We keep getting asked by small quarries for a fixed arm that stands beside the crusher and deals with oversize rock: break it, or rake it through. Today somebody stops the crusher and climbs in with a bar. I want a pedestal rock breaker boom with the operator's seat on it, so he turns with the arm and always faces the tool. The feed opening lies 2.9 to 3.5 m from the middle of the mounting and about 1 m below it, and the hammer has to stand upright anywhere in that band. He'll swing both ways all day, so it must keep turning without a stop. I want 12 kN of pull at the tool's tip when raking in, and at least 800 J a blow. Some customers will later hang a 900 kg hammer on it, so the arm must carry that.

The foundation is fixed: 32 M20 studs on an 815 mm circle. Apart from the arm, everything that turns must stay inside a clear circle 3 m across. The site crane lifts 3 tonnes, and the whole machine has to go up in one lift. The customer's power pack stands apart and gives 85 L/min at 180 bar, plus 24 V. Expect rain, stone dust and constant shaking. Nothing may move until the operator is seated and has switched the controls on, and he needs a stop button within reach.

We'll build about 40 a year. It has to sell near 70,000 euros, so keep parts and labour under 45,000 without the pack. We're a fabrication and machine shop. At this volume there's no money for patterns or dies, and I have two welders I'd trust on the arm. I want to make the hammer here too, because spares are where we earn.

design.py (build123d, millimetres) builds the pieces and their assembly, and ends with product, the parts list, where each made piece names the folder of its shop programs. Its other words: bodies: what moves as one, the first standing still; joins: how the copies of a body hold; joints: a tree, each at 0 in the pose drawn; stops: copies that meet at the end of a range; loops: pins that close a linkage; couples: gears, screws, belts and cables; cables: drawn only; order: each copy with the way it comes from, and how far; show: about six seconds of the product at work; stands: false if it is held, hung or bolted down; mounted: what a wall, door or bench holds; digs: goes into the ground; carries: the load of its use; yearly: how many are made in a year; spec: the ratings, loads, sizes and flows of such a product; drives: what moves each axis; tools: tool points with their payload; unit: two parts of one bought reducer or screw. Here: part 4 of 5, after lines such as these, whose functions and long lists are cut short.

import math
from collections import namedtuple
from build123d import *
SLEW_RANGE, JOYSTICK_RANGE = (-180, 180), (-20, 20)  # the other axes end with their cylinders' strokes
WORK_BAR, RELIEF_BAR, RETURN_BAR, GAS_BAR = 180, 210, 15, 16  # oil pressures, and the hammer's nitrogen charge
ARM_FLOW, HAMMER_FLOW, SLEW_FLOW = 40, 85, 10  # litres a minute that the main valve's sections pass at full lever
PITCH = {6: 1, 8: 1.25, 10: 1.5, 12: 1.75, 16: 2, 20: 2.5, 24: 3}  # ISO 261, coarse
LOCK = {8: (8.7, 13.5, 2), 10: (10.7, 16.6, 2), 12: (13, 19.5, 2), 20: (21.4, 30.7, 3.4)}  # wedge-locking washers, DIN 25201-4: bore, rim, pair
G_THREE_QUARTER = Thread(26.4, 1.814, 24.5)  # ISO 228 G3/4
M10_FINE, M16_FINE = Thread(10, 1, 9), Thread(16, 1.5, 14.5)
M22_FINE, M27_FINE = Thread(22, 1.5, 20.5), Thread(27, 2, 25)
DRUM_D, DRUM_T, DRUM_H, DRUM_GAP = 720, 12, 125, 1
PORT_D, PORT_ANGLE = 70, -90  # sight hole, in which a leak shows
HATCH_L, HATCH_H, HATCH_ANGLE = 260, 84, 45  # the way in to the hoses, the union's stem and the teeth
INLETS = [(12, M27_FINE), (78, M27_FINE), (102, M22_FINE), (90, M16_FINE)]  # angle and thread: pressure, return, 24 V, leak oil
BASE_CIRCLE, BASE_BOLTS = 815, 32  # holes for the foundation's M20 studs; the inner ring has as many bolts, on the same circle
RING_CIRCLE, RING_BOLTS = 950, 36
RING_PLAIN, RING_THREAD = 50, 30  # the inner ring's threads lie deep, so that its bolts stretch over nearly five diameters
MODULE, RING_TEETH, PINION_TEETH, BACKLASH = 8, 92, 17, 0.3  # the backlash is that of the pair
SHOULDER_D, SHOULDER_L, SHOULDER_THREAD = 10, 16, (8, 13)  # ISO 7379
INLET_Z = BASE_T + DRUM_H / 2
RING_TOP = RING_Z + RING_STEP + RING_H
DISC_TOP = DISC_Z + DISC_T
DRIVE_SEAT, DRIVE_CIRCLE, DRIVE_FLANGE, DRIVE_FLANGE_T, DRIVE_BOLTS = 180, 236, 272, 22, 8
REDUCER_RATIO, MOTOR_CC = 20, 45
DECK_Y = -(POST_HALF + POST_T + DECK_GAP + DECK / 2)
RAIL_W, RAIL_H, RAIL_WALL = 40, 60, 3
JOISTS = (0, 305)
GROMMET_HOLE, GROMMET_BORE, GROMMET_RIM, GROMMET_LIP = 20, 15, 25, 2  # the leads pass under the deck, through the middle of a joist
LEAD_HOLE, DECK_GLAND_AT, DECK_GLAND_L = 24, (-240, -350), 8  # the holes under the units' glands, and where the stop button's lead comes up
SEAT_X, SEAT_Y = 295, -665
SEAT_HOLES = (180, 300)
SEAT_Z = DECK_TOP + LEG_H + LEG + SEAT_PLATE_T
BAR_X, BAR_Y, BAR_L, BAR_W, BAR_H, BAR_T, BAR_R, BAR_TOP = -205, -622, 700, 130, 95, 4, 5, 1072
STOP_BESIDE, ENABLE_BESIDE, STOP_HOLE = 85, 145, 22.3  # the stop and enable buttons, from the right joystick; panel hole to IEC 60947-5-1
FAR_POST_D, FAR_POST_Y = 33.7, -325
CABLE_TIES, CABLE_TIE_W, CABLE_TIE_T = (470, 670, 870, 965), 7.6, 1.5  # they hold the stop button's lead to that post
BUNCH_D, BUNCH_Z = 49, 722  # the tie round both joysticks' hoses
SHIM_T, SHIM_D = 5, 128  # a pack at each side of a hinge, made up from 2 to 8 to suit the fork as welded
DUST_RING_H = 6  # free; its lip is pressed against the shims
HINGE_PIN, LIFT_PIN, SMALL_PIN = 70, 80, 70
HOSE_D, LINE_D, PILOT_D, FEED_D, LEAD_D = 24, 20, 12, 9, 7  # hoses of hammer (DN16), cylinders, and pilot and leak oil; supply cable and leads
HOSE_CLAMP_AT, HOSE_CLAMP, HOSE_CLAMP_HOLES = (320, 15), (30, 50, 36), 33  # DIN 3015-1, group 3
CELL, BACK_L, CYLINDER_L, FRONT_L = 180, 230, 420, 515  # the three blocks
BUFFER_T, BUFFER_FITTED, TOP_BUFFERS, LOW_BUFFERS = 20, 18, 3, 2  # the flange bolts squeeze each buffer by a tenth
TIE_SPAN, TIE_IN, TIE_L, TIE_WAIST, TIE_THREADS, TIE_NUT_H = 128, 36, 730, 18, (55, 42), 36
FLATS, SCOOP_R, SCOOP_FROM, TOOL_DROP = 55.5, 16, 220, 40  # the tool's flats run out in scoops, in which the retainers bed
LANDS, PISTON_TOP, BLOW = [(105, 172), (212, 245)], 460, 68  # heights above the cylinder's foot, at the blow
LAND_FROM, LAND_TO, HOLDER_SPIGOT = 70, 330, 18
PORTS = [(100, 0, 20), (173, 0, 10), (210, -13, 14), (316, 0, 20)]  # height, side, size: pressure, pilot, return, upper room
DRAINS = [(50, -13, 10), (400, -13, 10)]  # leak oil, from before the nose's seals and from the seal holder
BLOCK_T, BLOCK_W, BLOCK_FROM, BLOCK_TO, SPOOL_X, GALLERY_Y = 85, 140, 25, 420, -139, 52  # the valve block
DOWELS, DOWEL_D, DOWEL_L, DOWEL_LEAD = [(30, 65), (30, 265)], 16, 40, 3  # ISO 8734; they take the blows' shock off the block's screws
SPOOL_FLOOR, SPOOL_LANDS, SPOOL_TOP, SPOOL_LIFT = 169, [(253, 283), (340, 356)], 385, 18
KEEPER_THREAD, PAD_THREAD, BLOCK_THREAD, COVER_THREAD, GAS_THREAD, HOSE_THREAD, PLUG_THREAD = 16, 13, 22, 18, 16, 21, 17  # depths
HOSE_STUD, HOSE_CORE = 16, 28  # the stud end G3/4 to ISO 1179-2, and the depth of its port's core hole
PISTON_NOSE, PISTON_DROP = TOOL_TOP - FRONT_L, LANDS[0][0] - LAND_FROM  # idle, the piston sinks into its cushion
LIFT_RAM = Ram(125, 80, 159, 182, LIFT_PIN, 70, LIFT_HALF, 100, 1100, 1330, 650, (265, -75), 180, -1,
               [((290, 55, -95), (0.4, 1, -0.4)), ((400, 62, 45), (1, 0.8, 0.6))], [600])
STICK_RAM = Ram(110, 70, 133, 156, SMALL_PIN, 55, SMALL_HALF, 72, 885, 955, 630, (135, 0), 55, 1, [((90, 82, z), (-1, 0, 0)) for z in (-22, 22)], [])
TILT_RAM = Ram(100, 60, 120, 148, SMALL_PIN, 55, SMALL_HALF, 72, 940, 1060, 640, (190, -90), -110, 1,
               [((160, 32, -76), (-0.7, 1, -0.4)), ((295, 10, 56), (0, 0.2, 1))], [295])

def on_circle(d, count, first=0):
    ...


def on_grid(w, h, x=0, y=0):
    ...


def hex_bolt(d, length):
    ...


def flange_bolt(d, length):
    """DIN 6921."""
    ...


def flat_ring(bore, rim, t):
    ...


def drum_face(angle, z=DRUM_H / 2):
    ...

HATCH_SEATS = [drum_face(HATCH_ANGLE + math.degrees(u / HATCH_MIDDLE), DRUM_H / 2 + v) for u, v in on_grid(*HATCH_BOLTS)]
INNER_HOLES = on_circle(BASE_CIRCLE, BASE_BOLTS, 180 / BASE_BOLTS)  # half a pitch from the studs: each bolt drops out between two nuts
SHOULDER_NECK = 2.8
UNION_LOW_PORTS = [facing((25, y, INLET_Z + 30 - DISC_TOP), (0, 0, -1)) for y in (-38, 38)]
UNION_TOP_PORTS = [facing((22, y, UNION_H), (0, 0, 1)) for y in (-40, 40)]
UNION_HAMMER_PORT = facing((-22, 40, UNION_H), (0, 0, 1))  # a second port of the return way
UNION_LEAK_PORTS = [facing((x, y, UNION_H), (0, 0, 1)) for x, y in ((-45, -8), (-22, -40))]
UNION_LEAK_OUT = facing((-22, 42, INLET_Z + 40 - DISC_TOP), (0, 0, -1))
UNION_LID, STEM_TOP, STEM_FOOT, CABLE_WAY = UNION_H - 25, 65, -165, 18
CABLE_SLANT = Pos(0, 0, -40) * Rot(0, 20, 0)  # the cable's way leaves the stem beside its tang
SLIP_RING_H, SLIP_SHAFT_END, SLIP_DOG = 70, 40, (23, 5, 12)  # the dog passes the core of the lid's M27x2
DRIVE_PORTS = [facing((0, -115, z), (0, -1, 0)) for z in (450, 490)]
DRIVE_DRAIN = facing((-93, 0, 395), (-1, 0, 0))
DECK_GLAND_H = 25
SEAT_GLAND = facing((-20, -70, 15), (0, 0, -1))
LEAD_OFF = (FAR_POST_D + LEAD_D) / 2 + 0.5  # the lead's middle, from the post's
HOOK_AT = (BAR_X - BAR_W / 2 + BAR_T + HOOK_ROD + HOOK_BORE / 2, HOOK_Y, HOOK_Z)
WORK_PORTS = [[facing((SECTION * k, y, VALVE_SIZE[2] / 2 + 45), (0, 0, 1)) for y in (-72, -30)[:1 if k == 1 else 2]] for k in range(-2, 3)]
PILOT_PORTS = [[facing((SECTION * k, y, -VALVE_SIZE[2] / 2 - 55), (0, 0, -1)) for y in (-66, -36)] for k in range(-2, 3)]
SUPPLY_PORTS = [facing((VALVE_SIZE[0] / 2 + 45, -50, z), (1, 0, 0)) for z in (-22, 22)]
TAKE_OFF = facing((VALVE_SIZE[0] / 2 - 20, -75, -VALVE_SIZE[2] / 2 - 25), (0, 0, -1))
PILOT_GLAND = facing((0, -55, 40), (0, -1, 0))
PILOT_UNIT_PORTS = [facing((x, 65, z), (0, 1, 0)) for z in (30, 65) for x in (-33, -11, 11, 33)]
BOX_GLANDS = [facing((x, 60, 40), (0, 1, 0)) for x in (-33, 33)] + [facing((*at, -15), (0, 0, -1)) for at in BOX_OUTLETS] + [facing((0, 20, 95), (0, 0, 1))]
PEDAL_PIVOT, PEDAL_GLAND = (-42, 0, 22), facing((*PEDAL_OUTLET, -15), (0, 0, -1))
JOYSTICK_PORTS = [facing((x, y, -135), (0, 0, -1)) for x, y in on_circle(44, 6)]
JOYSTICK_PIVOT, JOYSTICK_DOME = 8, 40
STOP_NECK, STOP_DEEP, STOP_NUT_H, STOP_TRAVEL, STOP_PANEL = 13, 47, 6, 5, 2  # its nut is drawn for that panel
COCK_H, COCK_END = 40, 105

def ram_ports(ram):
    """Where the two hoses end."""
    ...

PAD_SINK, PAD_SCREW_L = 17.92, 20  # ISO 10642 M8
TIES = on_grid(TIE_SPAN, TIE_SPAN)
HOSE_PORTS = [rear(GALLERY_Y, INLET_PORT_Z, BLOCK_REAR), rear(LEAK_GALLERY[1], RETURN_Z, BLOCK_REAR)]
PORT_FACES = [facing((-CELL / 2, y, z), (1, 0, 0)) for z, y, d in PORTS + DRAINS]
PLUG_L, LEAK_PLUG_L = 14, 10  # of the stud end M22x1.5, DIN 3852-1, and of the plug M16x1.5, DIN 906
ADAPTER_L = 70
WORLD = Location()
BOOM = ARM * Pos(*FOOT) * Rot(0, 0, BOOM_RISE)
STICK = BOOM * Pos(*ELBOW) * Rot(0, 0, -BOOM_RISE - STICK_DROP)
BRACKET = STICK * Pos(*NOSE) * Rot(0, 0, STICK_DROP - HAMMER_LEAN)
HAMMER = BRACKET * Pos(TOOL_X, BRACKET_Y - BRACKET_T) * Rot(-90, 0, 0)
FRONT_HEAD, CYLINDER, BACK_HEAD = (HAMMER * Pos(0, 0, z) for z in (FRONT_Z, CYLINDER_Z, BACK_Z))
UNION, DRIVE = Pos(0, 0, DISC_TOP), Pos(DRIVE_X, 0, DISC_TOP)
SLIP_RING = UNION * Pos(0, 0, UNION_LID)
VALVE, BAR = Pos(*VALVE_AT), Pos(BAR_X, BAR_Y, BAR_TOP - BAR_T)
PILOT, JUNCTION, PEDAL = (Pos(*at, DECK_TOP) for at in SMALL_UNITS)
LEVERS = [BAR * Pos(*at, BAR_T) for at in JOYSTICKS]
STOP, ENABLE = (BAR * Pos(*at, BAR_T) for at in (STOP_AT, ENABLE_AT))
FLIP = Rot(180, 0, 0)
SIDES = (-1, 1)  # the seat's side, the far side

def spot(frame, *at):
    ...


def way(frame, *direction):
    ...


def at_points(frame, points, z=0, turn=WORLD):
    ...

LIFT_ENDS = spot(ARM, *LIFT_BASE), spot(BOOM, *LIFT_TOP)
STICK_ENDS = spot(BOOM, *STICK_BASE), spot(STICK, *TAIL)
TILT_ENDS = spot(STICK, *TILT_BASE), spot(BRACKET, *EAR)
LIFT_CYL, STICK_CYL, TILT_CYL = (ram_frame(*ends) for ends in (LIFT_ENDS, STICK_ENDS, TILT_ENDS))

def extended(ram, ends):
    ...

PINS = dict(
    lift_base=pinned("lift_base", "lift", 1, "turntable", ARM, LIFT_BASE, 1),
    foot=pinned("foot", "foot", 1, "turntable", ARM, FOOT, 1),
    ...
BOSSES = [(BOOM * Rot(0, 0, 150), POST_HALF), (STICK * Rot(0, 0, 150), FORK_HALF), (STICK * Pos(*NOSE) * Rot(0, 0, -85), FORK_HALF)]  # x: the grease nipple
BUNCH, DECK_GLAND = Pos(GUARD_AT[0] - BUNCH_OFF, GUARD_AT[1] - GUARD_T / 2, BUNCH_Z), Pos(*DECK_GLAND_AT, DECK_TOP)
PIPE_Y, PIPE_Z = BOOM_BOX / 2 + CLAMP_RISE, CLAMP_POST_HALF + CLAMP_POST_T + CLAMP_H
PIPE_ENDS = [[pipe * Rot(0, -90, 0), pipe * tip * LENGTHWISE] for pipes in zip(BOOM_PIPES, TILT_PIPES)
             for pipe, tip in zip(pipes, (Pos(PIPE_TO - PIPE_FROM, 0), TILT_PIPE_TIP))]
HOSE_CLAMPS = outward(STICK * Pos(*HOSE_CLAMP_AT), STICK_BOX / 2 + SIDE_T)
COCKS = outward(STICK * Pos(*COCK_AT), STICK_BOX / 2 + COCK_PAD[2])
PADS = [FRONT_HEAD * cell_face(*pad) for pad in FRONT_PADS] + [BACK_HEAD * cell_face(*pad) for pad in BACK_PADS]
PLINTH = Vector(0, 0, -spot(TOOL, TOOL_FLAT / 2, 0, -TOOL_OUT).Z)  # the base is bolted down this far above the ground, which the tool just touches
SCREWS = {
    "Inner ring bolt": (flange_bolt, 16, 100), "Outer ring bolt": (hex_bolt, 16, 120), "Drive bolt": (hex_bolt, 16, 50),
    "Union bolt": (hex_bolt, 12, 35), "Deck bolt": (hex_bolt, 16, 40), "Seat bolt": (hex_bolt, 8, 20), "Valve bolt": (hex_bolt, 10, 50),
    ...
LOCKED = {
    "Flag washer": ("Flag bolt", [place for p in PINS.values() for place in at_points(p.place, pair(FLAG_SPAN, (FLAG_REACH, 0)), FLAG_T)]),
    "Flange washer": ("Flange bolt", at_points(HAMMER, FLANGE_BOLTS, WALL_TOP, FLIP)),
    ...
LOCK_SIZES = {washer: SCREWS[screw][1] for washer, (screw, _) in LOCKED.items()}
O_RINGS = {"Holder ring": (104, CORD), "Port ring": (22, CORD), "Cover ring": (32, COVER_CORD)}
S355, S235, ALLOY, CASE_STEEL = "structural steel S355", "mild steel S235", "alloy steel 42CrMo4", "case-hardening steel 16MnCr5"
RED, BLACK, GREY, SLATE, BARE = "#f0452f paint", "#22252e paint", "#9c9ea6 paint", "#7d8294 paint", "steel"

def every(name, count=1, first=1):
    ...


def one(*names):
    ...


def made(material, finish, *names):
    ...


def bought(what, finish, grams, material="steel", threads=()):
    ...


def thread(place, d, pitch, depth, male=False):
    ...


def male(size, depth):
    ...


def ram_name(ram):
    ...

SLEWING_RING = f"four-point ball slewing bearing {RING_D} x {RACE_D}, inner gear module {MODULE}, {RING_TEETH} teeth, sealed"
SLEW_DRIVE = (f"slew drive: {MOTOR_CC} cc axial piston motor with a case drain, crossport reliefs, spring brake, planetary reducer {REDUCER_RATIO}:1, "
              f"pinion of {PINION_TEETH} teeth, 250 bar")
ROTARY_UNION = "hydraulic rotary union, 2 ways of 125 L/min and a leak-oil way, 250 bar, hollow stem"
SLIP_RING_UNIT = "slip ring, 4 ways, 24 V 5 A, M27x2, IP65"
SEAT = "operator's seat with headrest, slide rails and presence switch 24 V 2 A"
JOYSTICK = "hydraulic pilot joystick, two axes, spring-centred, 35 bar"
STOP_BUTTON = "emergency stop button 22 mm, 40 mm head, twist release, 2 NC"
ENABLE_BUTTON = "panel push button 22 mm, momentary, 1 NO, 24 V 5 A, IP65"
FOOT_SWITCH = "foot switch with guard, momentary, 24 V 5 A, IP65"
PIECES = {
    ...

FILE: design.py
    **made(S355, RED, "Disc", "Post cheek", "Tapped post cheek", "Front web", "Rear web", "Shelf", "Base lug", "Tapped base lug",
           "Boom tube", "Boom diaphragm", "Boom cap", "Foot plate", "Foot boss", "Fork pad", "Fork cheek", "Tapped fork cheek", "Lift lug", "Tapped lift lug",
           "Lift pad", "Lug pad", "Boom eye", "Boom lug", "Tapped boom lug", "Short clamp post", "Clamp post", "Stick tube", "Stick diaphragm", "Stick cap", "Tail cheek",
           "Tapped tail cheek", "Tail web", "Tail spacer", "Nose plate", "Hinge boss", "Cock pad", "Pin flag", "Bracket base", "Bracket cheek",
           "Tapped bracket cheek", "Bracket ear", "Tapped bracket ear", "Ear spacer", "Bracket front"),
    **made(S355, GREY, "Deck rail", "Vented deck rail", "Deck joist", "Deck foot", "Deck plate"),
    **made(S235, BLACK, "Stand leg", "Stand rail", "Stand bar", "Seat plate", "Far post", "Post cap", "Boom pipe", "Tilt pipe", "Hatch cover", "Valve guard",
           "Guard stay", "Hose hook"),
    **made(S235, "#4f434b paint", "Console bar", "Console end", "Console arm"),
    **made(S235, "#8a5d49 paint", "Near post"),
    **made(S235, RED, "Valve plate"),
    **made(S355, SLATE, "Housing side", "Housing front", "Housing rear", "Housing ledge", "Housing back", "Housing floor"),
    **made(S355, "#b4aea6 paint", "Housing flange", "Housing doubler", "Short rib", "Long rib", "Name plate"),
    **made(ALLOY, "blackened steel", "Foot pin", "Hinge pin", "Lift pin", "Lug pin", "Tail pin", "Ear pin", "Tool", "Tool retainer"),
    **made(ALLOY, "blackened steel", "Front head", "Hammer cylinder", "Back head", "Valve block", "Valve cover"),
    **made(CASE_STEEL, BARE, "Piston", "Shuttle", "Low bush", "Thrust bush"),
    **made("phosphor bronze", "bronze", "Hinge bush", "Seal holder"),
    **made(S355, "zinc steel", "Keeper"),
    **made("rubber NBR", "black rubber", "Top buffer", "Low buffer"),
    **made("acetal (POM)", "white plastic", "Wear pad"),
    **{name: {"bought": f"{'ISO4017' if form is hex_bolt else 'ISO4762'} M{d}x{length}"} for name, (form, d, length) in SCREWS.items() if form is not flange_bolt},
    **{name: {"bought": f"ORING {bore}x{cord}"} for name, (bore, cord) in O_RINGS.items()},
    **{name: bought(f"wedge-locking washer pair M{d}, DIN 25201-4", "zinc steel", round(flat_ring(*LOCK[d]).volume * 0.00785, 1))
       for name, d in LOCK_SIZES.items()},
    "Joystick nut": {"bought": "ISO7040 M6"},
    "Pad screw": {"bought": f"ISO10642 M8x{PAD_SCREW_L}"},
    "Inner ring bolt": bought("hex flange bolt M16 x 100, class 10.9, zinc flake, DIN 6921", "zinc steel", 215, threads=[thread(WORLD, 16, PITCH[16], 100, True)]),
    "Tie rod": bought(f"waisted stud DIN 2510 M24 x {TIE_L}, 42CrMo4 of class 10.9, rolled threads", "blackened steel", 1620,
                      threads=[thread(Pos(0, 0, z), 24, PITCH[24], length, True) for z, length in zip((0, TIE_THREADS[1] - TIE_L), TIE_THREADS)]),
    "Tie nut": bought("tall hexagon nut DIN 6330 M24, class 10", "blackened steel", 190, threads=[thread(Pos(0, 0, TIE_NUT_H), 24, PITCH[24], TIE_NUT_H)]),
    "Tie washer": bought("hardened washer 25 x 44 x 4, 300 HV", "blackened steel", 32),
    "Shim pack": bought(f"pack of pin shims {HINGE_PIN + 1} x {SHIM_D}, hard steel, leaves of 0.5, 1 and 2", BARE, 350),
    "Port plug": bought("hole plug for a 70 mm hole", "#76849c plastic", 45, "rubber"),
    "Cable tie": bought(f"nylon cable tie, {CABLE_TIE_W} wide, drawn tight and cut off", "yellow plastic", 2, "pa66"),
    "Bunch tie": bought(f"nylon cable tie, {CABLE_TIE_W} wide, drawn round a bunch of hoses and cut off", "yellow plastic", 3, "pa66"),
    "Grommet": {**bought(f"rubber grommet for a {GROMMET_HOLE} mm hole, {GROMMET_HOLE} x {GROMMET_BORE}, {RAIL_WALL} mm panel", "black rubber", 2.2, "rubber"),
                "flexible": True},
    "Deck gland": {"bought": "GLAND M16"},
    "Shoulder screw": bought(f"shoulder screw {SHOULDER_D} x {SHOULDER_L}, M{SHOULDER_THREAD[0]}, ISO 7379, 12.9", "blackened steel", 24, "alloy steel 12.9",
                             [thread(Pos(0, 0, -SHOULDER_NECK), SHOULDER_THREAD[0], PITCH[SHOULDER_THREAD[0]], SHOULDER_THREAD[1] - SHOULDER_NECK, True)]),
    "Supply union": bought("hydraulic bulkhead union M27x2, 250 bar", "zinc steel", 230, threads=male(M27_FINE, DRUM_T + 4)),
    "Leak union": bought("hydraulic bulkhead union M16x1.5 for leak oil", "zinc steel", 75, threads=male(M16_FINE, DRUM_T + 4)),
    "Supply socket": bought("circular panel socket M22, 4 poles, keyed, 24 V 10 A, IP67", "zinc steel", 60, "brass", male(M22_FINE, DRUM_T + 4)),
    "Inner ring": bought(SLEWING_RING, BLACK, 128000, threads=[thread(place * Pos(0, 0, -RING_PLAIN), 16, PITCH[16], RING_THREAD)
                                                               for place in at_points(WORLD, INNER_HOLES, 0, FLIP)]),
    "Outer ring": bought(SLEWING_RING, BLACK, 118000),
    "Union stem": bought(ROTARY_UNION, BARE, 12000),
    "Union housing": bought(ROTARY_UNION, BLACK, 13000, threads=[thread(Pos(0, 0, UNION_LID), M27_FINE.d, M27_FINE.pitch, UNION_LID - STEM_TOP)]),
    "Slip ring case": bought(SLIP_RING_UNIT, "aluminium", 150, "aluminium", male(M27_FINE, 9)),
    "Slip ring shaft": bought(SLIP_RING_UNIT, "brass", 220, "brass"),
    "Slew drive case": bought(SLEW_DRIVE, RED, 68000, "cast iron"),
    "Slew pinion": bought(SLEW_DRIVE, BARE, 24000),
    "Slew rotor": bought(SLEW_DRIVE, BARE, 5000),
    "Seat base": bought(SEAT, BLACK, 11000, threads=[thread(place, 8, 1.25, 20) for place in at_points(WORLD, on_grid(*SEAT_HOLES), 0, FLIP)]),
    "Seat": bought(SEAT, "#55524f plastic", 12000, "vinyl over a padded steel frame"),
    **{f"{button} {part}": entry for button, unit in (("Stop button", STOP_BUTTON), ("Enable button", ENABLE_BUTTON)) for part, entry in (
        ("body", bought(unit, "black plastic", 14, "pa6", male(M22_FINE, STOP_NECK))), ("contacts", bought(unit, "grey plastic", 28, "pa6")),
        ("nut", bought(unit, "grey plastic", 4, "pa6", [thread(Pos(0, 0, -STOP_PANEL), M22_FINE.d, M22_FINE.pitch, STOP_NUT_H)])))},
    "Enable button head": bought(ENABLE_BUTTON, "black plastic", 3, "pa6"),
    "Stop button head": bought(STOP_BUTTON, "red plastic", 14, "pa6"),
    "Joystick body": bought(JOYSTICK, "zinc steel", 3400),
    "Joystick lever": bought(JOYSTICK, "#2b2f3a plastic", 400, "pa6"),
    "Main valve": bought(f"load-sensing sectional control valve, 5 pilot-operated, pressure-compensated spools: three of {ARM_FLOW} L/min, "
                         f"hammer {HAMMER_FLOW} L/min, slew {SLEW_FLOW} L/min; relief {RELIEF_BAR} bar", BLACK, 29000, "cast iron"),
    "Pilot unit": bought("pilot supply unit 35 bar, with cut-off and hammer solenoids 24 V 20 W", "#3c6396 paint", 5500),
    "Junction box": bought("junction box with terminals, a 4 A fuse, a self-holding enable relay and five glands, 24 V, IP66", "light grey plastic", 500, "pc"),
    "Pedal base": bought(FOOT_SWITCH, BLACK, 900, "aluminium"),
    "Pedal tread": bought(FOOT_SWITCH, BLACK, 200, "aluminium"),
    "Pipe clamp": bought("twin pipe clamp half DIN 3015-3, 20 mm", "#3d4a44 plastic", 25, "PP"),
    "Clamp plate": bought("cover plate for a twin pipe clamp DIN 3015-3, 20 mm", "zinc steel", 60),
    "Pipe union": bought("cutting-ring union 20S with hose end, 400 bar", "zinc steel", 300),
    "Shut-off valve": bought("high-pressure ball valve DN16 with hose ends, 400 bar", "zinc steel", 1300),
    "Hose clamp": bought("hose clamp DIN 3015-1, group 3, for a 24 mm hose", "aluminium", 100, "aluminium"),
    "Dust ring": bought(f"pivot dust seal 107.5 x 124 x {DUST_RING_H}", "black rubber", 10, "rubber NBR"),
    "Grease nipple": bought("grease nipple M10x1, DIN 71412 A, straight", "zinc steel", 6, threads=male(M10_FINE, 5.5)),
    "Lift barrel": bought(ram_name(LIFT_RAM), BLACK, 88000),
    "Lift rod": bought(ram_name(LIFT_RAM), "blackened steel", 57000),
    "Stick barrel": bought(ram_name(STICK_RAM), BLACK, 46000),
    "Stick rod": bought(ram_name(STICK_RAM), "blackened steel", 32000),
    "Tilt barrel": bought(ram_name(TILT_RAM), BLACK, 43000),
    "Tilt rod": bought(ram_name(TILT_RAM), "blackened steel", 27000),
    "Nose wiper": bought("breaker dust wiper 80 x 88 x 6, polyurethane", "blue", 7, "polyurethane rubber"),
    "Nose seal": bought("breaker u-cup 80 x 95 x 10, polyurethane, 400 bar", "blue", 20, "polyurethane rubber"),
    "Buffer seal": bought("breaker buffer step seal 80 x 95 x 6, PTFE slipper on an NBR energiser, 600 bar", "black rubber", 16, "rubber NBR"),
    "Stem seal": bought("breaker u-cup 75 x 90 x 10, polyurethane, for oil and nitrogen, 400 bar", "blue", 18, "polyurethane rubber"),
    "Gas valve": bought("nitrogen charging valve M16x1.5 with its seal", "zinc steel", 55, threads=male(M16_FINE, 12)),
    "Accumulator": bought("diaphragm accumulator 0.2 L, charged to 60 bar, 250 bar, M22x1.5 with its seal", BLACK, 2200, threads=male(M22_FINE, PLUG_L)),
    "Screw plug": bought("screw plug DIN908 M22x1.5 with its seal, steel, hexagon socket 10", "zinc steel", 52, threads=male(M22_FINE, PLUG_L)),
    "Leak plug": bought("taper screw plug DIN906 M16x1.5 with thread sealant, steel, hexagon socket 8", "zinc steel", 13, threads=male(M16_FINE, LEAK_PLUG_L)),
    "Block dowel": bought(f"hardened dowel pin {DOWEL_D} m6 x {DOWEL_L}, steel, ISO 8734", BARE, 62, "hardened steel, 60 HRC"),
    "Hose adapter": bought("hydraulic adapter G3/4 to ISO 1179-2 with its seal and DN16 hose end, 400 bar", "zinc steel", 335, threads=male(G_THREE_QUARTER, HOSE_STUD)),
}


PIECES["Front head"]["threads"] = [thread(place, 24, PITCH[24], TIE_IN + 5) for place in at_points(WORLD, TIES, FRONT_L)]


def pin_parts(name):
    k = list(PINS).index(name)
    return [PINS[name].copy, f"Pin flag-{k + 1}", *every("Flag washer", 2, 2 * k + 1), *every("Flag bolt", 2, 2 * k + 1)]


def pins_of(body):
    return [copy for name, p in PINS.items() if p.body == body for copy in pin_parts(name)]


def plates(name):
    """The plain and the tapped plate of a pair, the one on the seat's side first."""
    both = one(name, "Tapped " + name.lower())
    return both[::-1] if name in ("Tail cheek", "Bracket cheek", "Bracket ear") else both


# ---------------------------------------------------------------- weldments and the order of assembly
# A weldment is a list of (copy, the way it comes from, the copies it is welded to).
# The welds are MAG: fillets with legs of 10 on the arm and of 3 on the deck, butt welds at the mitres. The bracket's cheeks and the stick's bosses are
# welded right through, in their bevels; outside the plates a boss's weld ends in a fillet of 4. The beads aren't drawn
UP, DOWN = Vector(0, 0, 1), Vector(0, 0, -1)
X, Y = Vector(1, 0, 0), Vector(0, 1, 0)
BOOM_X, BOOM_Y, STICK_X, STICK_Y = way(BOOM, 1, 0), way(BOOM, 0, 1), way(STICK, 1, 0), way(STICK, 0, 1)
AHEAD, ACROSS, ALONG = way(HAMMER, 1, 0, 0), way(HAMMER, 0, 1, 0), way(HAMMER, 0, 0, 1)


def two(copies, direction, *onto):
    """A pair of plates, each from direction, or from its own side."""
    return [(copy, Y * side if direction is None else direction, *[o if isinstance(o, str) else o[k] for o in onto])
            for k, (copy, side) in enumerate(zip(copies, SIDES))]


def on_boss(near, far, tube, boss, near_plate=None):
    """The far plate is hung on the boss, which lines its hole up, before it is welded to the tube."""
    return [(near, -Y, tube), (boss, Y, near_plate or near), (far, Y, tube, boss)]


WELDMENTS = {
    "pedestal": [("Base flange-1", UP), ("Drum-1", UP, "Base flange-1"), ("Union carrier-1", UP, "Base flange-1"), ("Top flange-1", UP, "Drum-1")],
    "turntable": [("Disc-1", UP), ("Rear web-1", UP, "Disc-1"), ("Front web-1", UP, "Disc-1"),
                  *two(plates("Post cheek"), None, "Disc-1", "Front web-1", "Rear web-1"),
                  ("Shelf-1", UP, "Front web-1", "Rear web-1", *plates("Post cheek")), *two(plates("Base lug"), -X, "Disc-1", "Front web-1")],
    "console": [("Console bar-1", UP), ("Hose hook-1", DOWN, "Console bar-1")],
    "deck": [("Deck rail-1", UP), ("Deck rail-2", UP, "Deck rail-1"), ("Deck rail-3", UP, "Deck rail-2"),
             ("Vented deck rail-1", UP, "Deck rail-3", "Deck rail-1"),
             *two(every("Deck joist", 2), UP, "Deck rail-2", "Vented deck rail-1"),
             *two(every("Deck foot", 2), UP, "Deck rail-2", "Deck joist-1", ("Deck rail-3", "Deck joist-2")),
             ("Deck plate-1", UP, *every("Deck rail", 3), "Vented deck rail-1", *every("Deck joist", 2)), ("Valve plate-1", UP, "Deck plate-1"),
             *[(leg, UP, "Deck plate-1") for leg in every("Stand leg", 4)],
             *two(every("Stand rail", 2), UP, every("Stand leg", 2), every("Stand leg", 2, 3)), *two(every("Stand bar", 2), UP, *every("Stand rail", 2)),
             ("Seat plate-1", UP, *every("Stand rail", 2), *every("Stand bar", 2)),
             ("Near post-1", UP, "Deck plate-1"), ("Post cap-1", UP, "Near post-1"), ("Far post-1", UP, "Deck plate-1"), ("@console", UP, "Far post-1"),
             *two(every("Console end", 2), UP, "Console bar-1"), ("Console arm-1", UP, "Console end-1", "Near post-1")],
    "boom": [("Boom tube-1", UP), ("Boom diaphragm-1", -BOOM_X, "Boom tube-1"), ("Boom diaphragm-2", BOOM_X, "Boom tube-1"),
             ("Boom cap-1", -BOOM_X, "Boom tube-1"), ("Boom cap-2", BOOM_X, "Boom tube-1"),
             *on_boss(*every("Foot plate", 2), "Boom tube-1", "Foot boss-1"), *two(every("Fork pad", 2), None, "Boom tube-1"),
             *two(plates("Fork cheek"), None, every("Fork pad", 2)),
             ("Lift pad-1", -BOOM_Y, "Boom tube-1"), *two(plates("Lift lug"), -BOOM_Y, "Lift pad-1"),
             ("Lug pad-1", BOOM_Y, "Boom tube-1"), *two(plates("Boom lug"), BOOM_Y, "Lug pad-1"),
             *two(every("Short clamp post", 2), BOOM_Y, "Lug pad-1"), *two(every("Clamp post", 2), BOOM_Y, "Boom tube-1"),
             *two(every("Boom eye", 2), None, "Boom tube-1")],
    "near cheek": [("Tapped tail cheek-1", UP), ("Tail spacer-1", Y, "Tapped tail cheek-1"), ("Tail spacer-3", Y, "Tapped tail cheek-1")],
    "far cheek": [("Tail cheek-1", UP), ("Tail spacer-2", -Y, "Tail cheek-1"), ("Tail spacer-4", -Y, "Tail cheek-1")],
    "stick": [("Stick tube-1", UP), ("Stick diaphragm-1", -STICK_X, "Stick tube-1"), ("Stick diaphragm-2", STICK_X, "Stick tube-1"),
              ("Stick cap-1", -STICK_X, "Stick tube-1"), ("Stick cap-2", STICK_X, "Stick tube-1"),
              *on_boss("@near cheek", "@far cheek", "Stick tube-1", "Hinge boss-1", "Tapped tail cheek-1"), ("Tail web-1", STICK_Y, *plates("Tail cheek")),
              *on_boss(*every("Nose plate", 2), "Stick tube-1", "Hinge boss-2"), *two(every("Cock pad", 2), None, "Stick tube-1")],
    "near ear": [("Tapped bracket ear-1", UP), ("Ear spacer-1", Y, "Tapped bracket ear-1")],
    "far ear": [("Bracket ear-1", UP), ("Ear spacer-2", -Y, "Bracket ear-1")],
    "bracket": [("Bracket base-1", UP), *two(["@near ear", "@far ear"], ALONG, "Bracket base-1"),
                ("Bracket front-1", AHEAD, "Bracket base-1", *plates("Bracket ear")),
                *two(plates("Bracket cheek"), ALONG, "Bracket base-1")],
    "housing": [("Housing floor-1", UP), ("Housing front-1", ALONG, "Housing floor-1"), ("Housing rear-1", ALONG, "Housing floor-1"),
                *two(every("Housing side", 2), None, "Housing floor-1", "Housing front-1", "Housing rear-1"),
                ("Housing ledge-1", -AHEAD, "Housing rear-1", *every("Housing side", 2)), ("Housing back-1", -AHEAD, *every("Housing side", 2)),
                *two(every("Housing doubler", 2), None, every("Housing side", 2)),
                ("Housing flange-1", ALONG, "Housing front-1", "Housing back-1", *every("Housing side", 2), *every("Housing doubler", 2)),
                *two(every("Short rib", 2)[::-1], None, every("Housing doubler", 2), "Housing flange-1"),
                *two(every("Long rib", 2)[::-1], None, every("Housing doubler", 2), "Housing flange-1"), ("Name plate-1", -Y, "Housing doubler-1")],
    **{f"{name} pin".replace("_", " "): [(p.copy, UP), (pin_parts(name)[1], way(p.place, 0, 0, 1), p.copy)] for name, p in PINS.items()},
}


def lead(copy):
    return WELDMENTS[copy[1:]][0][0] if copy.startswith("@") else copy


def members(name):
    return [c for copy, *_ in WELDMENTS[name] for c in (members(copy[1:]) if copy.startswith("@") else [copy])]


def put(copies, direction=None, travel=500):
    copies = [copies] if isinstance(copies, str) else copies
    return {"put": copies, **({"from": direction.normalized(), "travel": travel} if direction else {})}


def slid_in(copies, places, along, aside):
    """Bolts under an overhang: each is brought in from the side, then pushed home."""
    return [{"put": [copy], "path": [along, Vector(x, y).normalized() * aside]} for copy, (x, y) in zip(copies, places)]


def folded_in(copies):
    """Seals are folded or stretched into their grooves; "opened" is the nearest word"""
    return {"put": copies, "in_place": "opened"}


def welded(name, *then):
    (first, _), *rest = WELDMENTS[name]
    inner = [welded(copy[1:]) for copy, *_ in rest if copy.startswith("@")]
    return {"group": name, "steps": [*inner, put(first), *[put(copy, direction) for copy, direction, *_ in rest], *then]}


def by_side(copies, travel=120):
    """Copies that alternate between the seat's side and the far side, each from its own side."""
    return [put(copies[k::2], Y * side, travel) for k, side in enumerate(SIDES)]


def halves_by_side(copies, travel=120):
    half = len(copies) // 2
    return [put(copies[k * half:(k + 1) * half], Y * side, travel) for k, side in enumerate(SIDES)]


def bushed(first, count):
    nipple_steps = [put(f"Grease nipple-{k + 1}", way(BOSSES[k][0], 1, 0), 30) for k in range(first, first + count)]
    return [*by_side(every("Hinge bush", 2 * count, 2 * first + 1)), *by_side(every("Dust ring", 2 * count, 2 * first + 1), 30), *nipple_steps]


def pin_in(name):
    group, side = f"{name} pin".replace("_", " "), way(PINS[name].place, 0, 0, 1)
    return [welded(group), put("@" + group, side), put(pin_parts(name)[2:4], side, 10), put(pin_parts(name)[4:], side, 40)]


def locked(washer, direction, travel):
    screw, seats = LOCKED[washer]
    return [put(every(name, len(seats)), direction, travel) for name in (washer, screw)]


def padded_steps(first, count):
    steps = []
    for k in range(first, first + count):
        out = way(PADS[k], 0, 0, 1)
        steps += [put(f"Wear pad-{k + 1}", out, 40), put(every("Pad screw", 2, 2 * k + 1), out, 40)]
    return steps


NOSE_SEALS = one("Nose wiper", "Nose seal", "Buffer seal")
VALVE_STEPS = [put("Valve block-1"), put(every("Block dowel", len(DOWELS)), AHEAD, 40),
               put("Screw plug-1", -ALONG, 30), put(every("Screw plug", 2, 2), ACROSS, 30),
               put("Leak plug-1", ALONG, 30), put("Leak plug-2", -ALONG, 30), put("Shuttle-1", ALONG, 280),
               {"group": "valve cover", "steps": [put("Valve cover-1"), folded_in(every("Cover ring", 2))]}, put("@valve cover", ALONG, 60),
               *locked("Cover washer", ALONG, 40), put("Accumulator-1", ALONG, 40), put(every("Port ring", len(PORT_FACES)), AHEAD, 20)]
CELL_STEPS = [
    put("Front head-1"), put("Low bush-1", -ALONG, 160), put("Thrust bush-1", ALONG, 250),
    {"group": "hammer cylinder", "steps": [put("Hammer cylinder-1"), folded_in(NOSE_SEALS)]}, put("@hammer cylinder", ALONG, 60),
    put("Piston-1", ALONG, 560),
    {"group": "seal holder", "steps": [put("Seal holder-1"), folded_in(every("Stem seal", 2) + every("Holder ring", 3))]}, put("@seal holder", ALONG, 130),
    put("Back head-1", ALONG, 60), put(every("Tie rod", 4), ALONG, 700), put(every("Tie washer", 4), ALONG, 50), put(every("Tie nut", 4), ALONG, 60),
    put("Grease nipple-4", -AHEAD, 30), *padded_steps(0, len(PADS)),
]
# What stands out behind the power cell goes on through the housing's open back.
BACK_STEPS = [put("Gas valve-1", -AHEAD, 200), {"group": "hammer valve", "steps": VALVE_STEPS}, put("@hammer valve", -AHEAD, 200),
              *locked("Block washer", -AHEAD, 200), put(every("Hose adapter", 2), -AHEAD, 60)]
ORDER = [
    welded("pedestal"), put("@pedestal"), put("Torque arm-1", UP, 200), put("Shoulder screw-1", UP, 200),
    put(one("Inner ring", "Outer ring"), UP, 100), *slid_in(every("Inner ring bolt", BASE_BOLTS), INNER_HOLES, DOWN * 103, 250),
    welded("turntable"), put("@turntable", UP, 100), put(every("Outer ring bolt", RING_BOLTS), DOWN, 130),
    *[put(copy, way(drum_face(angle), 0, 0, 1), 250) for copy, angle in zip(every("Supply union", 2) + one("Supply socket", "Leak union", "Port plug"),
                                                                            [a for a, _ in INLETS] + [PORT_ANGLE])],
    put(one("Union stem", "Union housing"), UP, 750), put(every("Union bolt", 4), UP, 50), put(one("Slip ring case", "Slip ring shaft"), UP, 120),
    put("Hatch cover-1", way(drum_face(HATCH_ANGLE), 0, 0, 1), 250),
    *[put(bolt, way(seat, 0, 0, 1), 250) for bolt, seat in zip(every("Hatch bolt", 4), HATCH_SEATS)], put(every("Grease nipple", 2, 5), UP, 30),
    put(one("Slew drive case", "Slew pinion", "Slew rotor"), UP, 200), put(every("Drive bolt", DRIVE_BOLTS), UP, 750),
    welded("deck", *[put(grommet, X * side, 30) for grommet, side in zip(every("Grommet", 2), SIDES)], put("Deck gland-1", UP, 40)),
    put("@deck", UP, 100), put(every("Deck bolt", 6), UP, 100),
    put("Main valve-1", -Y, 60), put(every("Valve bolt", 4), -Y, 120), put("Valve guard-1", UP, 750), put(every("Small screw", 4, 7), UP, 750),
    put(every("Guard stay", 2), UP, 300), put(every("Guard bolt", 2), -Y, 160),
    put("Pilot unit-1", X, 600), {"put": ["Junction box-1"], "path": [UP * 20, X * 600]},
    *slid_in(every("Small screw", 4), [(-1, 0), (1, 0)] * 2, UP * 15, 700),
    {"put": one("Pedal base", "Pedal tread"), "path": [UP * 20, -X * 300]}, put(every("Small screw", 2, 5), UP, 250),
    *[put([f"Joystick body-{k}", f"Joystick lever-{k}"], UP, 160) for k in (1, 2)], put(every("Joystick screw", 8), UP, 250),
    put(every("Joystick nut", 8), DOWN, 150),
    *[step for button in ("Stop button", "Enable button") for step in (
        put(one(f"{button} body", f"{button} head"), UP, 70), put(f"{button} nut-1", DOWN, 100), put(f"{button} contacts-1", DOWN, 100))],
    {"put": every("Cable tie", len(CABLE_TIES)) + one("Bunch tie"), "in_place": "tied"},
    put(one("Seat base", "Seat"), UP, 100), *slid_in(every("Seat bolt", 4), [(x, 0) for x, _ in on_grid(*SEAT_HOLES)], DOWN * 65, 800),
    put(one("Lift barrel", "Lift rod"), way(LIFT_CYL, 1, 0), 250), *pin_in("lift_base"),
    welded("boom", *bushed(0, 1)), put("@boom", BOOM_Y, 400), put(every("Shim pack", 2), UP, 250), *pin_in("foot"), *pin_in("lift_top"),
    put(one("Stick barrel", "Stick rod"), BOOM_Y, 250), *pin_in("stick_base"),
    *by_side(every("Pipe clamp", 4)), *by_side(every("Boom pipe", 2)), *by_side(every("Tilt pipe", 2)), *by_side(every("Pipe clamp", 4, 5)),
    *by_side(every("Clamp plate", 4)), *by_side(every("Clamp bolt", 4)),
    *[put(union, way(end, 0, 0, 1), 60) for union, end in zip(every("Pipe union", 8), sum(PIPE_ENDS, []))],
    welded("stick", *bushed(1, 2), *by_side(every("Shut-off valve", 2)), *halves_by_side(every("Cock screw", 4)), *by_side(every("Hose clamp", 2)),
           *halves_by_side(every("Hose clamp bolt", 4))),
    put("@stick", BOOM_X, 400), put(every("Shim pack", 2, 3), BOOM_X, 400), *pin_in("elbow"), *pin_in("tail"),
    put(one("Tilt barrel", "Tilt rod"), STICK_Y, 300), *pin_in("tilt_base"),
    welded("bracket"), put("@bracket", -ALONG, 500), put(every("Shim pack", 2, 5), -AHEAD, 250), *pin_in("nose"), *pin_in("ear"),
    welded("housing", *[put(pad, ALONG, 1300) for pad in every("Low buffer", LOW_BUFFERS)], {"group": "power cell", "steps": CELL_STEPS},
           put("@power cell", ALONG, 1300), *[put(pad, ALONG, 100) for pad in every("Top buffer", TOP_BUFFERS)], *BACK_STEPS,
           *halves_by_side(every("Access plug", 4)[::-1], 40)),
    put("@housing", -ALONG, 100), *locked("Flange washer", -ALONG, 60),
    put("Tool-1", -ALONG, 550), put(every("Tool retainer", 2), -AHEAD, 220), put("Keeper-1", -AHEAD, 80), *locked("Keeper washer", -AHEAD, 80),
]
PIPES = [f"{name}-{k}" for k in (1, 2) for name in ("Boom pipe", "Tilt pipe")]
JOINS = [
    *[[lead(copy), other, "weld"] for steps in WELDMENTS.values() for copy, _, *others in steps for other in others],
    *[[bush, seat, "press"] for bush, seat in zip(every("Hinge bush", 6), ["Foot boss-1"] * 2 + ["Hinge boss-1"] * 2 + ["Hinge boss-2"] * 2)],
    ["Low bush-1", "Front head-1", "press"], ["Thrust bush-1", "Front head-1", "press"], ["Port plug-1", "Drum-1", "press"],
    *[[dowel, "Valve block-1", "press"] for dowel in every("Block dowel", len(DOWELS))],
    *[[tie, "Far post-1", "tie"] for tie in every("Cable tie", len(CABLE_TIES))], ["Bunch tie-1", "Valve guard-1", "tie"],
    *[[seal, "Hammer cylinder-1", "press"] for seal in NOSE_SEALS],
    *[[seal, "Seal holder-1", "press"] for seal in every("Stem seal", 2) + every("Holder ring", 3)],
    *[[grommet, "Deck joist-1", "snap"] for grommet in every("Grommet", 2)], ["Torque arm-1", "Union carrier-1", "rests"],
    *[[f"Pipe union-{k + 1}", PIPES[k // 2], "crimp"] for k in range(8)],
    *[[f"Pipe clamp-{first + k // 2}", pipe, "clamp"] for first in (5, 7) for k, pipe in enumerate(PIPES)],
]

BODIES = {
    "pedestal": members("pedestal"),
    "turntable": [*members("turntable"), *members("deck"), *pins_of("turntable"), *every("Outer ring bolt", RING_BOLTS), *every("Union bolt", 4),
                  *every("Drive bolt", DRIVE_BOLTS), *every("Deck bolt", 6), *every("Seat bolt", 4), *every("Valve bolt", 4), *every("Small screw", 10),
                  *every("Shim pack", 2), *every("Grease nipple", 2, 5), *every("Guard stay", 2), *every("Guard bolt", 2), *every("Grommet", 2),
                  *every("Joystick body", 2), *every("Joystick screw", 8), *every("Joystick nut", 8), *every("Cable tie", len(CABLE_TIES)),
                  *one("Outer ring", "Union housing", "Slip ring case", "Slew drive case", "Seat base", "Seat", "Stop button body", "Stop button nut",
                       "Stop button contacts", "Enable button body", "Enable button nut", "Enable button contacts", "Main valve", "Valve guard",
                       "Pilot unit", "Junction box", "Pedal base", "Deck gland", "Bunch tie")],
    "boom": [*members("boom"), *pins_of("boom"), *every("Hinge bush", 2), *every("Dust ring", 2), "Grease nipple-1", *every("Pipe clamp", 8),
             *every("Clamp plate", 4), *every("Clamp bolt", 4), *PIPES, *every("Pipe union", 8), *every("Shim pack", 2, 3)],
    "stick": [*members("stick"), *pins_of("stick"), *every("Hinge bush", 4, 3), *every("Dust ring", 4, 3), *every("Grease nipple", 2, 2),
              *every("Shut-off valve", 2), *every("Cock screw", 4), *every("Hose clamp", 2), *every("Hose clamp bolt", 4)],
    "hammer": [*members("bracket"), *members("housing"), *pins_of("hammer"), *every("Access plug", 4), "Grease nipple-4", *every("Shim pack", 2, 5),
               *[c for washer, (screw, seats) in LOCKED.items() if screw != "Flag bolt" for name in (washer, screw) for c in every(name, len(seats))],
               *every("Top buffer", TOP_BUFFERS), *every("Low buffer", LOW_BUFFERS), *every("Wear pad", len(PADS)), *every("Pad screw", 2 * len(PADS)),
               *[c for name in ("Tool retainer", "Stem seal", "Cover ring", "Leak plug", "Hose adapter") for c in every(name, 2)], *NOSE_SEALS,
               *[c for name in ("Tie rod", "Tie washer", "Tie nut") for c in every(name, 4)], *every("Port ring", len(PORT_FACES)),
               *every("Screw plug", 3), *every("Holder ring", 3), *every("Block dowel", len(DOWELS)),
               *one("Front head", "Low bush", "Thrust bush", "Keeper", "Hammer cylinder", "Seal holder", "Back head", "Gas valve", "Valve block", "Valve cover",
                    "Accumulator")],
    **{name.lower(): one(name) for name in ("Slew pinion", "Slew rotor", "Lift barrel", "Lift rod", "Stick barrel", "Stick rod", "Tilt barrel", "Tilt rod",
                                            "Piston", "Shuttle", "Tool", "Pedal tread", "Stop button head", "Enable button head")},
    "right lever": ["Joystick lever-1"],
    "left lever": ["Joystick lever-2"],
}

# ---------------------------------------------------------------- joints and drives
# name, cylinder, its ends, the bodies that they are pinned to, and the hinge that it works
RAMS = [("lift", LIFT_RAM, LIFT_ENDS, "turntable", "boom", BOOM.position),
        ("stick", STICK_RAM, STICK_ENDS, "boom", "stick", STICK.position),
        ("tilt", TILT_RAM, TILT_ENDS, "stick", "hammer", BRACKET.position)]


def swing(ram, ends, hinge):
    """A hinge's range, from one end of its cylinder's stroke to the other."""
    base, top = (end - hinge for end in ends)
    spread = lambda pins: math.degrees(math.acos((base.length ** 2 + top.length ** 2 - pins ** 2) / (2 * base.length * top.length)))
    sense = math.copysign(1, base.cross(top).Y)
    low, high = sorted(sense * (spread(pins) - base.get_angle(top)) for pins in (ram.closed, ram.closed + ram.stroke))
    return math.ceil(10 * low) / 10, math.floor(10 * high) / 10


def joint(name, kind, on, moves, at, axis, travel=None, **more):
    return {"name": name, "type": kind, "on": on, "moves": moves, "at": PLINTH + at, "axis": axis, **({"range": travel} if travel else {}), **more}


def ram_joints(name, ram, ends, on, moves, hinge):
    out = extended(ram, ends)
    return [joint(name, "hinge", on, moves, hinge, Y, swing(ram, ends, hinge)), joint(f"{name} barrel", "hinge", on, f"{name} barrel", ends[0], Y),
            joint(f"{name} stroke", "slide", f"{name} barrel", f"{name} rod", ends[1], (ends[1] - ends[0]).normalized(), (-out, ram.stroke - out))]


def ram_drive(name, ram, ends, on, moves, hinge):
    """Rated pushing, at the shortest lever of the range; pulling gives 0.6 of it. The brake is the over-centre valve"""
    def lever(angle):
        base, top = ends[0] - hinge, (ends[1] - hinge).rotate(Axis.Y, angle)
        return base.cross(top).length / (top - base).length
    area = math.pi * ram.bore ** 2 / 4
    per_bar = area * min(map(lever, swing(ram, ends, hinge))) / 1e4
    return {"joint": name, "by": one(f"{name.capitalize()} barrel", f"{name.capitalize()} rod"), "rated": round(WORK_BAR * per_bar, -3),
            "peak": round(RELIEF_BAR * per_bar, -3), "speed": round(math.degrees(ARM_FLOW * 1e6 / 60 / area / lever(0))), "brake": True}


SLEW_PER_BAR = MOTOR_CC / (20 * math.pi) * REDUCER_RATIO * RING_TEETH / PINION_TEETH * 0.85  # N m, at 85 per cent efficiency
SLEW_SPEED = round(6 * 1000 * SLEW_FLOW / MOTOR_CC / REDUCER_RATIO * PINION_TEETH / RING_TEETH)  # degrees a second, at full lever
PISTON_TRAVEL = PISTON_DROP + LAND_TO - LANDS[1][1]

JOINTS = [
    joint("slew", "hinge", "pedestal", "turntable", (0, 0, RING_TOP), UP, SLEW_RANGE),
    joint("pinion", "hinge", "turntable", "slew pinion", DRIVE.position, UP),
    joint("slew motor", "hinge", "turntable", "slew rotor", spot(DRIVE, 0, 0, 280), UP),
    *[j for ram in RAMS for j in ram_joints(*ram)],
    joint("blow", "slide", "hammer", "piston", spot(CYLINDER, 0, 0, LANDS[0][0]), ALONG, (0, PISTON_TRAVEL), holds_by="load"),
    joint("shuttle", "slide", "hammer", "shuttle", spot(CYLINDER, SPOOL_X, 0, SPOOL_LANDS[0][0]), ALONG, (0, SPOOL_LIFT), holds_by="load"),
    joint("tool", "slide", "hammer", "tool", FRONT_HEAD.position, ALONG, (0, TOOL_DROP), holds_by="load", after={"blow": PISTON_DROP}),  # the rock pushes it in
    # The levers sit on cardan joints and don't twist
    *[joint(name, "ball", "turntable", name, spot(place, 0, 0, JOYSTICK_PIVOT), UP, JOYSTICK_RANGE, holds_by="hand")
      for name, place in zip(("right lever", "left lever"), LEVERS)],
    joint("pedal", "hinge", "turntable", "pedal tread", spot(PEDAL, *PEDAL_PIVOT), Y, (0, 5), holds_by="hand"),
    joint("stop button", "slide", "turntable", "stop button head", STOP.position, DOWN, (0, STOP_TRAVEL), holds_by="hand"),
    joint("enable button", "slide", "turntable", "enable button head", ENABLE.position, DOWN, (0, STOP_TRAVEL), holds_by="hand"),
]


# ---------------------------------------------------------------- hoses and cables
def line(d, *points):
    stations = [p for group in points for p in (group if isinstance(group, list) else [group])]
    return {"d": d, "finish": "black rubber", "through": [(body, PLINTH + at, *heading) for body, at, *heading in stations]}


def leaves(body, port):
    return (body, port.position, way(port, 0, 0, 1))


def enters(body, port):
    return (body, port.position, way(port, 0, 0, -1))


def via(body, frame, *points):
    return [(body, spot(frame, *p)) for p in points]


def on_deck(*points):
    return via("turntable", WORLD, *points)


def over_foot(section, row, z):
    """From a work port of the main valve, in an arch over the boom's foot, to the top of the boom at z."""
    port = VALVE * WORK_PORTS[section][row]
    x, y, _ = port.position
    rise = 24 * section + 12 * row
    return [leaves("turntable", port), *on_deck((x, y + 25, 980 + rise / 2), (x / 2 - 45, (y + 2 * z) / 3, 1065 + rise)),
            *via("boom", BOOM, (110, 150, z), (260, 130, z))]


def to_union(z):
    """The hammer's return: from the rotary union up behind the boom's foot, to the top of the boom at z."""
    return [leaves("turntable", UNION * UNION_HAMMER_PORT), *on_deck((-5, 62, 640), (25, 88, 860), (-25, z, 1020), (-110, z, 1060)),
            *via("boom", BOOM, (130, 150, z), (260, 130, z))]


def union_end(pipe, end):
    return PIPE_ENDS[pipe][end] * Pos(0, 0, 60)


def through(body, frame, x0, x1, z):
    ahead = way(frame, 1, 0)
    return [(body, spot(frame, x, 0, z), ahead) for x in (x0, x1)]


def hammer_lines(k):
    side, pipe, cock = SIDES[k], 2 * k, COCKS[k]
    shoulder = [(1060, -12, -140), (1060, -50, 135)][k]
    loop = [[(-137, 144, -150), (-233, -20, -150), (-388, -207, -145), (-495, -430, -115), (-440, -605, -90), (-290, -660, -70)],
            [(-240, -18, 100), (-369, -179, 100), (-450, -360, 70), (-390, -585, 30), (-250, -665, 15)]][k]
    return [
        line(HOSE_D, to_union(98) if k else over_foot(3, 0, -98), via("boom", BOOM, (430, 138, side * PIPE_Z)), enters("boom", union_end(pipe, 0))),
        line(HOSE_D, leaves("boom", union_end(pipe, 1)), via("boom", BOOM, (2075, 156, side * 136), (2190, 190, side * 165), (2295, 160, side * 178)),
             via("stick", STICK, (35, 112, side * 180), (186, 70, side * 160)), through("stick", HOSE_CLAMPS[k], -20, 20, HOSE_CLAMP[2] / 2),
             ("stick", spot(cock, -COCK_END, 0, COCK_H / 2), STICK_X)),
        line(HOSE_D, ("stick", spot(cock, COCK_END, 0, COCK_H / 2), STICK_X), via("stick", STICK, shoulder), via("hammer", BRACKET, *loop),
             enters("hammer", CYLINDER * HOSE_PORTS[k] * Pos(0, 0, ADAPTER_L))),
    ]


def tilt_lines(k):
    side, pipe = SIDES[k], 2 * k + 1
    arch = [[(-291, 188, -200), (-182, 268, -185), (-40, 300, -160), (70, 322, -125)], [(-291, 188, 200), (-108, 345, 170), (40, 366, 150), (245, 335, 160)]][k]
    return [line(LINE_D, over_foot(2, k, side * 72), via("boom", BOOM, (480, 165, side * 76), (620, 200, side * 80)), enters("boom", union_end(pipe, 0))),
            line(LINE_D, leaves("boom", union_end(pipe, 1)), via("stick", STICK, *arch), enters("tilt barrel", TILT_CYL * ram_ports(TILT_RAM)[k]))]


def stick_line(k):
    side = SIDES[k]
    return line(LINE_D, over_foot(1, k, side * 22), via("boom", BOOM, (560, 135, side * 22), (800, 165, side * 22), (1010, 270, side * 22)),
                enters("stick barrel", STICK_CYL * ram_ports(STICK_RAM)[k]))


def lift_line(k):
    side = SIDES[k]
    drop = [[(480, 128, -58), (600, 95, -140), (615, -80, -150), (505, -205, -145)],
            [(480, 126, 58), (600, 122, 130), (750, 65, 140), (815, -90, 130), (770, -190, 110)]][k]
    return line(LINE_D, over_foot(0, k, side * 47), via("boom", BOOM, *drop), enters("lift barrel", LIFT_CYL * ram_ports(LIFT_RAM)[k]))


IN_BUNCH = on_circle(1.2 * PILOT_D, 3) + on_circle(BUNCH_D - PILOT_D, 9, -20)


def under_bar(lever, port):
    """From a joystick to the tie beside the main valve. The left one's hoses hang in the hook, and pass ahead of the knees and shins."""
    start, (u, v) = LEVERS[lever] * JOYSTICK_PORTS[port], on_circle(2.2 * PILOT_D, 6)[port]
    x, y, z = HOOK_AT
    drape = [("turntable", (x + u, y, z + v), Y), *on_deck((x + u - 5, -600, 830 + v), (x + u + 15, -475 - u / 2, 810 + v), (-110, -405 - u, 805 + v))]
    hang = on_deck((-165 + 1.5 * u, -452 + 1.5 * v, 862 + u), (-80 + u / 2, -402 + v, 825 + u))
    return [leaves("turntable", start), *(drape if lever else hang), enters("turntable", BUNCH * Pos(*IN_BUNCH[2 * port + lever]))]


def pilot_line(k, target):
    end = target.position
    return line(PILOT_D, under_bar(k // 4, k % 4), on_deck((-150 + 20 * k, -345 + 2 * k, 540), (-176 + 28 * k, -275 - 8 * k, 425), (end.X - 45, end.Y, 450)),
                enters("turntable", target))


def feed_line(k, target):
    return line(PILOT_D, under_bar(k // 2, 4 + k % 2), on_deck((10 + 14 * k, -420, 500), (target.position.X - 20, -390, target.position.Z + 5)),
                enters("turntable", target))


def pilot_unit_line(port, target):
    return line(PILOT_D, leaves("turntable", PILOT * PILOT_UNIT_PORTS[port]), on_deck((target.position.X, -385, 500)), enters("turntable", target))


def under_deck(k, end, *onward):
    """A lead from the floor of the junction box, under the deck plate, through the joist's grommets, and up into the gland at end."""
    start, y, z, bend = JUNCTION * BOX_GLANDS[2 + k], DECK_Y + SIDES[k] * LEAD_D / 2, DISC_TOP + RAIL_H / 2, 4.5 * LEAD_D
    return [leaves("turntable", start), ("turntable", start.position + (DOWN - X) * bend, -X),
            *[("turntable", (JOISTS[0] + side * RAIL_W * 0.6, y, z), -X) for side in (1, -1)], *on_deck(*onward),
            ("turntable", end.position + (DOWN - Y) * bend, Y), enters("turntable", end)]


def inside_drum(inlet, depth):
    return drum_face(INLETS[inlet][0], INLET_Z) * Pos(0, 0, -DRUM_T - depth) * FLIP


def riser(k):
    """From the drum's wall to the stem of the rotary union, in a sweep that gives the slack to undo either end."""
    port, side, bend = UNION * UNION_LOW_PORTS[k], SIDES[k], 3.5 * HOSE_D
    sweep = [[(250, 20, 80), (205, -190, 65), (110, -220, 55)], [(30, 225, 65)]][k]
    return line(HOSE_D, leaves("pedestal", inside_drum(k, 24)), via("pedestal", WORLD, *sweep),
                ("pedestal", port.position + Vector(0, side * bend, -bend), -side * Y), enters("pedestal", port))


# Oil: the power pack gives 85 L/min at 180 bar from 30 kW, and cools it. Pressure and return enter the drum, rise through the rotary union and
#   reach the main valve. Its sections feed the lift, stick and tilt cylinders (40 L/min each) and the slew motor (10 L/min, which is 12 degrees a
#   second), two hoses each, and the hammer (85 L/min). The hammer's return passes the valve by, straight to the union; the site's return line is DN25.
#   The drum's hoses and the inlets' joints are reached through its hatch. Hoses within a metre of the seat wear burst sleeves
# Leak oil: the slew motor's case and the pilot unit, with the joysticks' tank lines, drain through the union's third way, in a line of their own.
# Hammer: with 16 bar of nitrogen and up to 15 bar in the return, it takes 56 to 85 L/min at 120 to 135 bar, 160 at the top of the stroke when
#   warm, and strikes 480 to 720 blows a minute, of about 900 J each. Its piston's seals see only the return's pressure.
# Pilot oil, 35 bar: from the main valve through the pilot unit to both joysticks, and four lines from each to the spools.
#   The slew brake is released by the motor's own pressure; the over-centre valves hold the cylinders.
# 24 V, 2 A from the pack's fused panel, on four cores: socket on the drum, slip ring, junction box with a 4 A fuse. One contact of the stop button lies
#   in the pack's contactor loop. The other, the seat's switch and the enable button lie in series with the enable relay (0.05 A), which then holds
#   itself. Only that relay feeds the pilot cut-off solenoid (0.8 A) and, through the pedal, the hammer solenoid (0.8 A): levers and pedal are dead
#   until the operator sits and presses the button, and again once the seat is left or the stop is hit. There are no encoders and no circuit board.
#   The leads of the stop button and the pedal run under the deck plate, out of reach of feet and rock.
SPOOL_PILOTS = [VALVE * port for section in (0, 2, 1, 4) for port in PILOT_PORTS[section]]
SUPPLY_LOOPS = [[(70, -65, 555), (155, -150, 680), (425, -125, 688), (450, -240, 693)], [(70, -45, 590), (150, -140, 719), (410, -130, 732), (435, -235, 737)]]
SLEW_LOOPS = [[(315, -350, 975), (425, -295, 915)], [(295, -305, 950), (405, -268, 875)]]
CABLES = [
    *[riser(k) for k in range(2)],
    line(PILOT_D, leaves("pedestal", inside_drum(3, 24)), via("pedestal", WORLD, (-15, 220, 65), (-22, 120, 60)), enters("pedestal", UNION * UNION_LEAK_OUT)),
    line(PILOT_D, leaves("turntable", DRIVE * DRIVE_DRAIN), on_deck((70, 5, 715), (-35, -5, 620)), enters("turntable", UNION * UNION_LEAK_PORTS[0])),
    line(PILOT_D, leaves("turntable", PILOT * PILOT_UNIT_PORTS[7]), on_deck((305, -385, 480), (315, -240, 520), (215, -135, 560), (75, -115, 575), (-10, -70, 540)),
         enters("turntable", UNION * UNION_LEAK_PORTS[1])),
    line(FEED_D, leaves("pedestal", inside_drum(2, 4)), via("pedestal", WORLD, (-85, 190, 75), (-115, 70, 70), (-75, 0, 105)),
         [enters("pedestal", UNION * CABLE_SLANT * Pos(0, 0, z) * FLIP) for z in (-135, -30)], ("pedestal", spot(UNION, 0, 0, -10), UP),
         ("pedestal", spot(UNION, 0, 0, SLIP_SHAFT_END), UP)),
    *[line(HOSE_D, leaves("turntable", UNION * UNION_TOP_PORTS[k]), on_deck(*SUPPLY_LOOPS[k]), enters("turntable", VALVE * SUPPLY_PORTS[k])) for k in range(2)],
    *[line(LINE_D, leaves("turntable", VALVE * WORK_PORTS[4][k]), on_deck(*SLEW_LOOPS[k]), enters("turntable", DRIVE * DRIVE_PORTS[1 - k])) for k in range(2)],
    *[hose for k in range(2) for hose in (lift_line(k), stick_line(k), *tilt_lines(k), *hammer_lines(k))],
    *[pilot_line(k, target) for k, target in enumerate(SPOOL_PILOTS)],
    *[feed_line(k, PILOT * PILOT_UNIT_PORTS[k]) for k in range(4)],
    *[pilot_unit_line(4 + k, VALVE * target) for k, target in enumerate(PILOT_PORTS[3] + [TAKE_OFF])],
    line(FEED_D, leaves("turntable", SLIP_RING * Pos(0, 0, SLIP_RING_H)),
         on_deck((5, -50, 540), (70, -135, 530), (170, -165, 500), (330, -215, 450), (335, -380, 420), (372, -480, 410), (375, -600, 420)),
         enters("turntable", JUNCTION * BOX_GLANDS[1])),
    line(LEAD_D, leaves("turntable", JUNCTION * BOX_GLANDS[0]), enters("turntable", PILOT * PILOT_GLAND)),
    line(LEAD_D, under_deck(1, PEDAL * PEDAL_GLAND, (-105, -662, 342))),
    line(LEAD_D, under_deck(0, DECK_GLAND * Pos(0, 0, -DECK_GLAND_L) * FLIP, (-150, -660, 350), (-225, -530, 350)), leaves("turntable", DECK_GLAND * Pos(0, 0, DECK_GLAND_H)),
         [("turntable", (BAR_X - LEAD_OFF, FAR_POST_Y, z), UP) for z in (CABLE_TIES[0] - 10, CABLE_TIES[-1] + 15)],
         on_deck((-246, -385, 1030), (-254, -480, 1015), (-230, -535, 975)), enters("turntable", STOP * Pos(-5, 0, -STOP_DEEP) * FLIP)),
    line(LEAD_D, leaves("turntable", STOP * Pos(5, 0, -STOP_DEEP) * FLIP), via("turntable", STOP, (5, (STOP_BESIDE - ENABLE_BESIDE) / 2, -STOP_DEEP - 35)),
         enters("turntable", ENABLE * Pos(5, 0, -STOP_DEEP) * FLIP)),
    line(LEAD_D, leaves("turntable", JUNCTION * BOX_GLANDS[4]), enters("turntable", Pos(SEAT_X, SEAT_Y, SEAT_Z) * SEAT_GLAND)),
]

BLOWS = [step for _ in range(3) for step in ({"move": {"blow": PISTON_DROP + BLOW, "shuttle": 0, "tool": TOOL_DROP}, "seconds": 0.15},
                                             {"move": {"blow": PISTON_DROP, "shuttle": SPOOL_LIFT}, "seconds": 0.07},
                                             {"move": {"blow": PISTON_DROP - 25, "tool": TOOL_DROP - 25}, "seconds": 0.05})]

STRUCK, RAISED = {"blow": PISTON_DROP, "shuttle": 0}, {"blow": PISTON_DROP + BLOW, "shuttle": SPOOL_LIFT}
OIL_IN, OIL_OUT = (PLINTH + spot(CYLINDER * port, 0, 0, -HOSE_THREAD - 3) for port in HOSE_PORTS)
UNDER_PISTON, OVER_PISTON = (PLINTH + spot(CYLINDER, 10 - CELL / 2, y, z) for z, y, _ in PORTS[::3])
FLOWS = [{"in": OIL_IN, "out": UNDER_PISTON, "bar": WORK_BAR, "open": STRUCK},
         {"in": OIL_IN, "out": OVER_PISTON, "bar": WORK_BAR, "open": RAISED, "shut": STRUCK},
         {"in": OVER_PISTON, "out": OIL_OUT, "bar": WORK_BAR, "open": STRUCK, "shut": RAISED},
         *[{"in": PLINTH + spot(CYLINDER, 10 - CELL / 2, y, z), "out": OIL_OUT, "bar": RETURN_BAR, "open": STRUCK} for z, y, _ in DRAINS]]
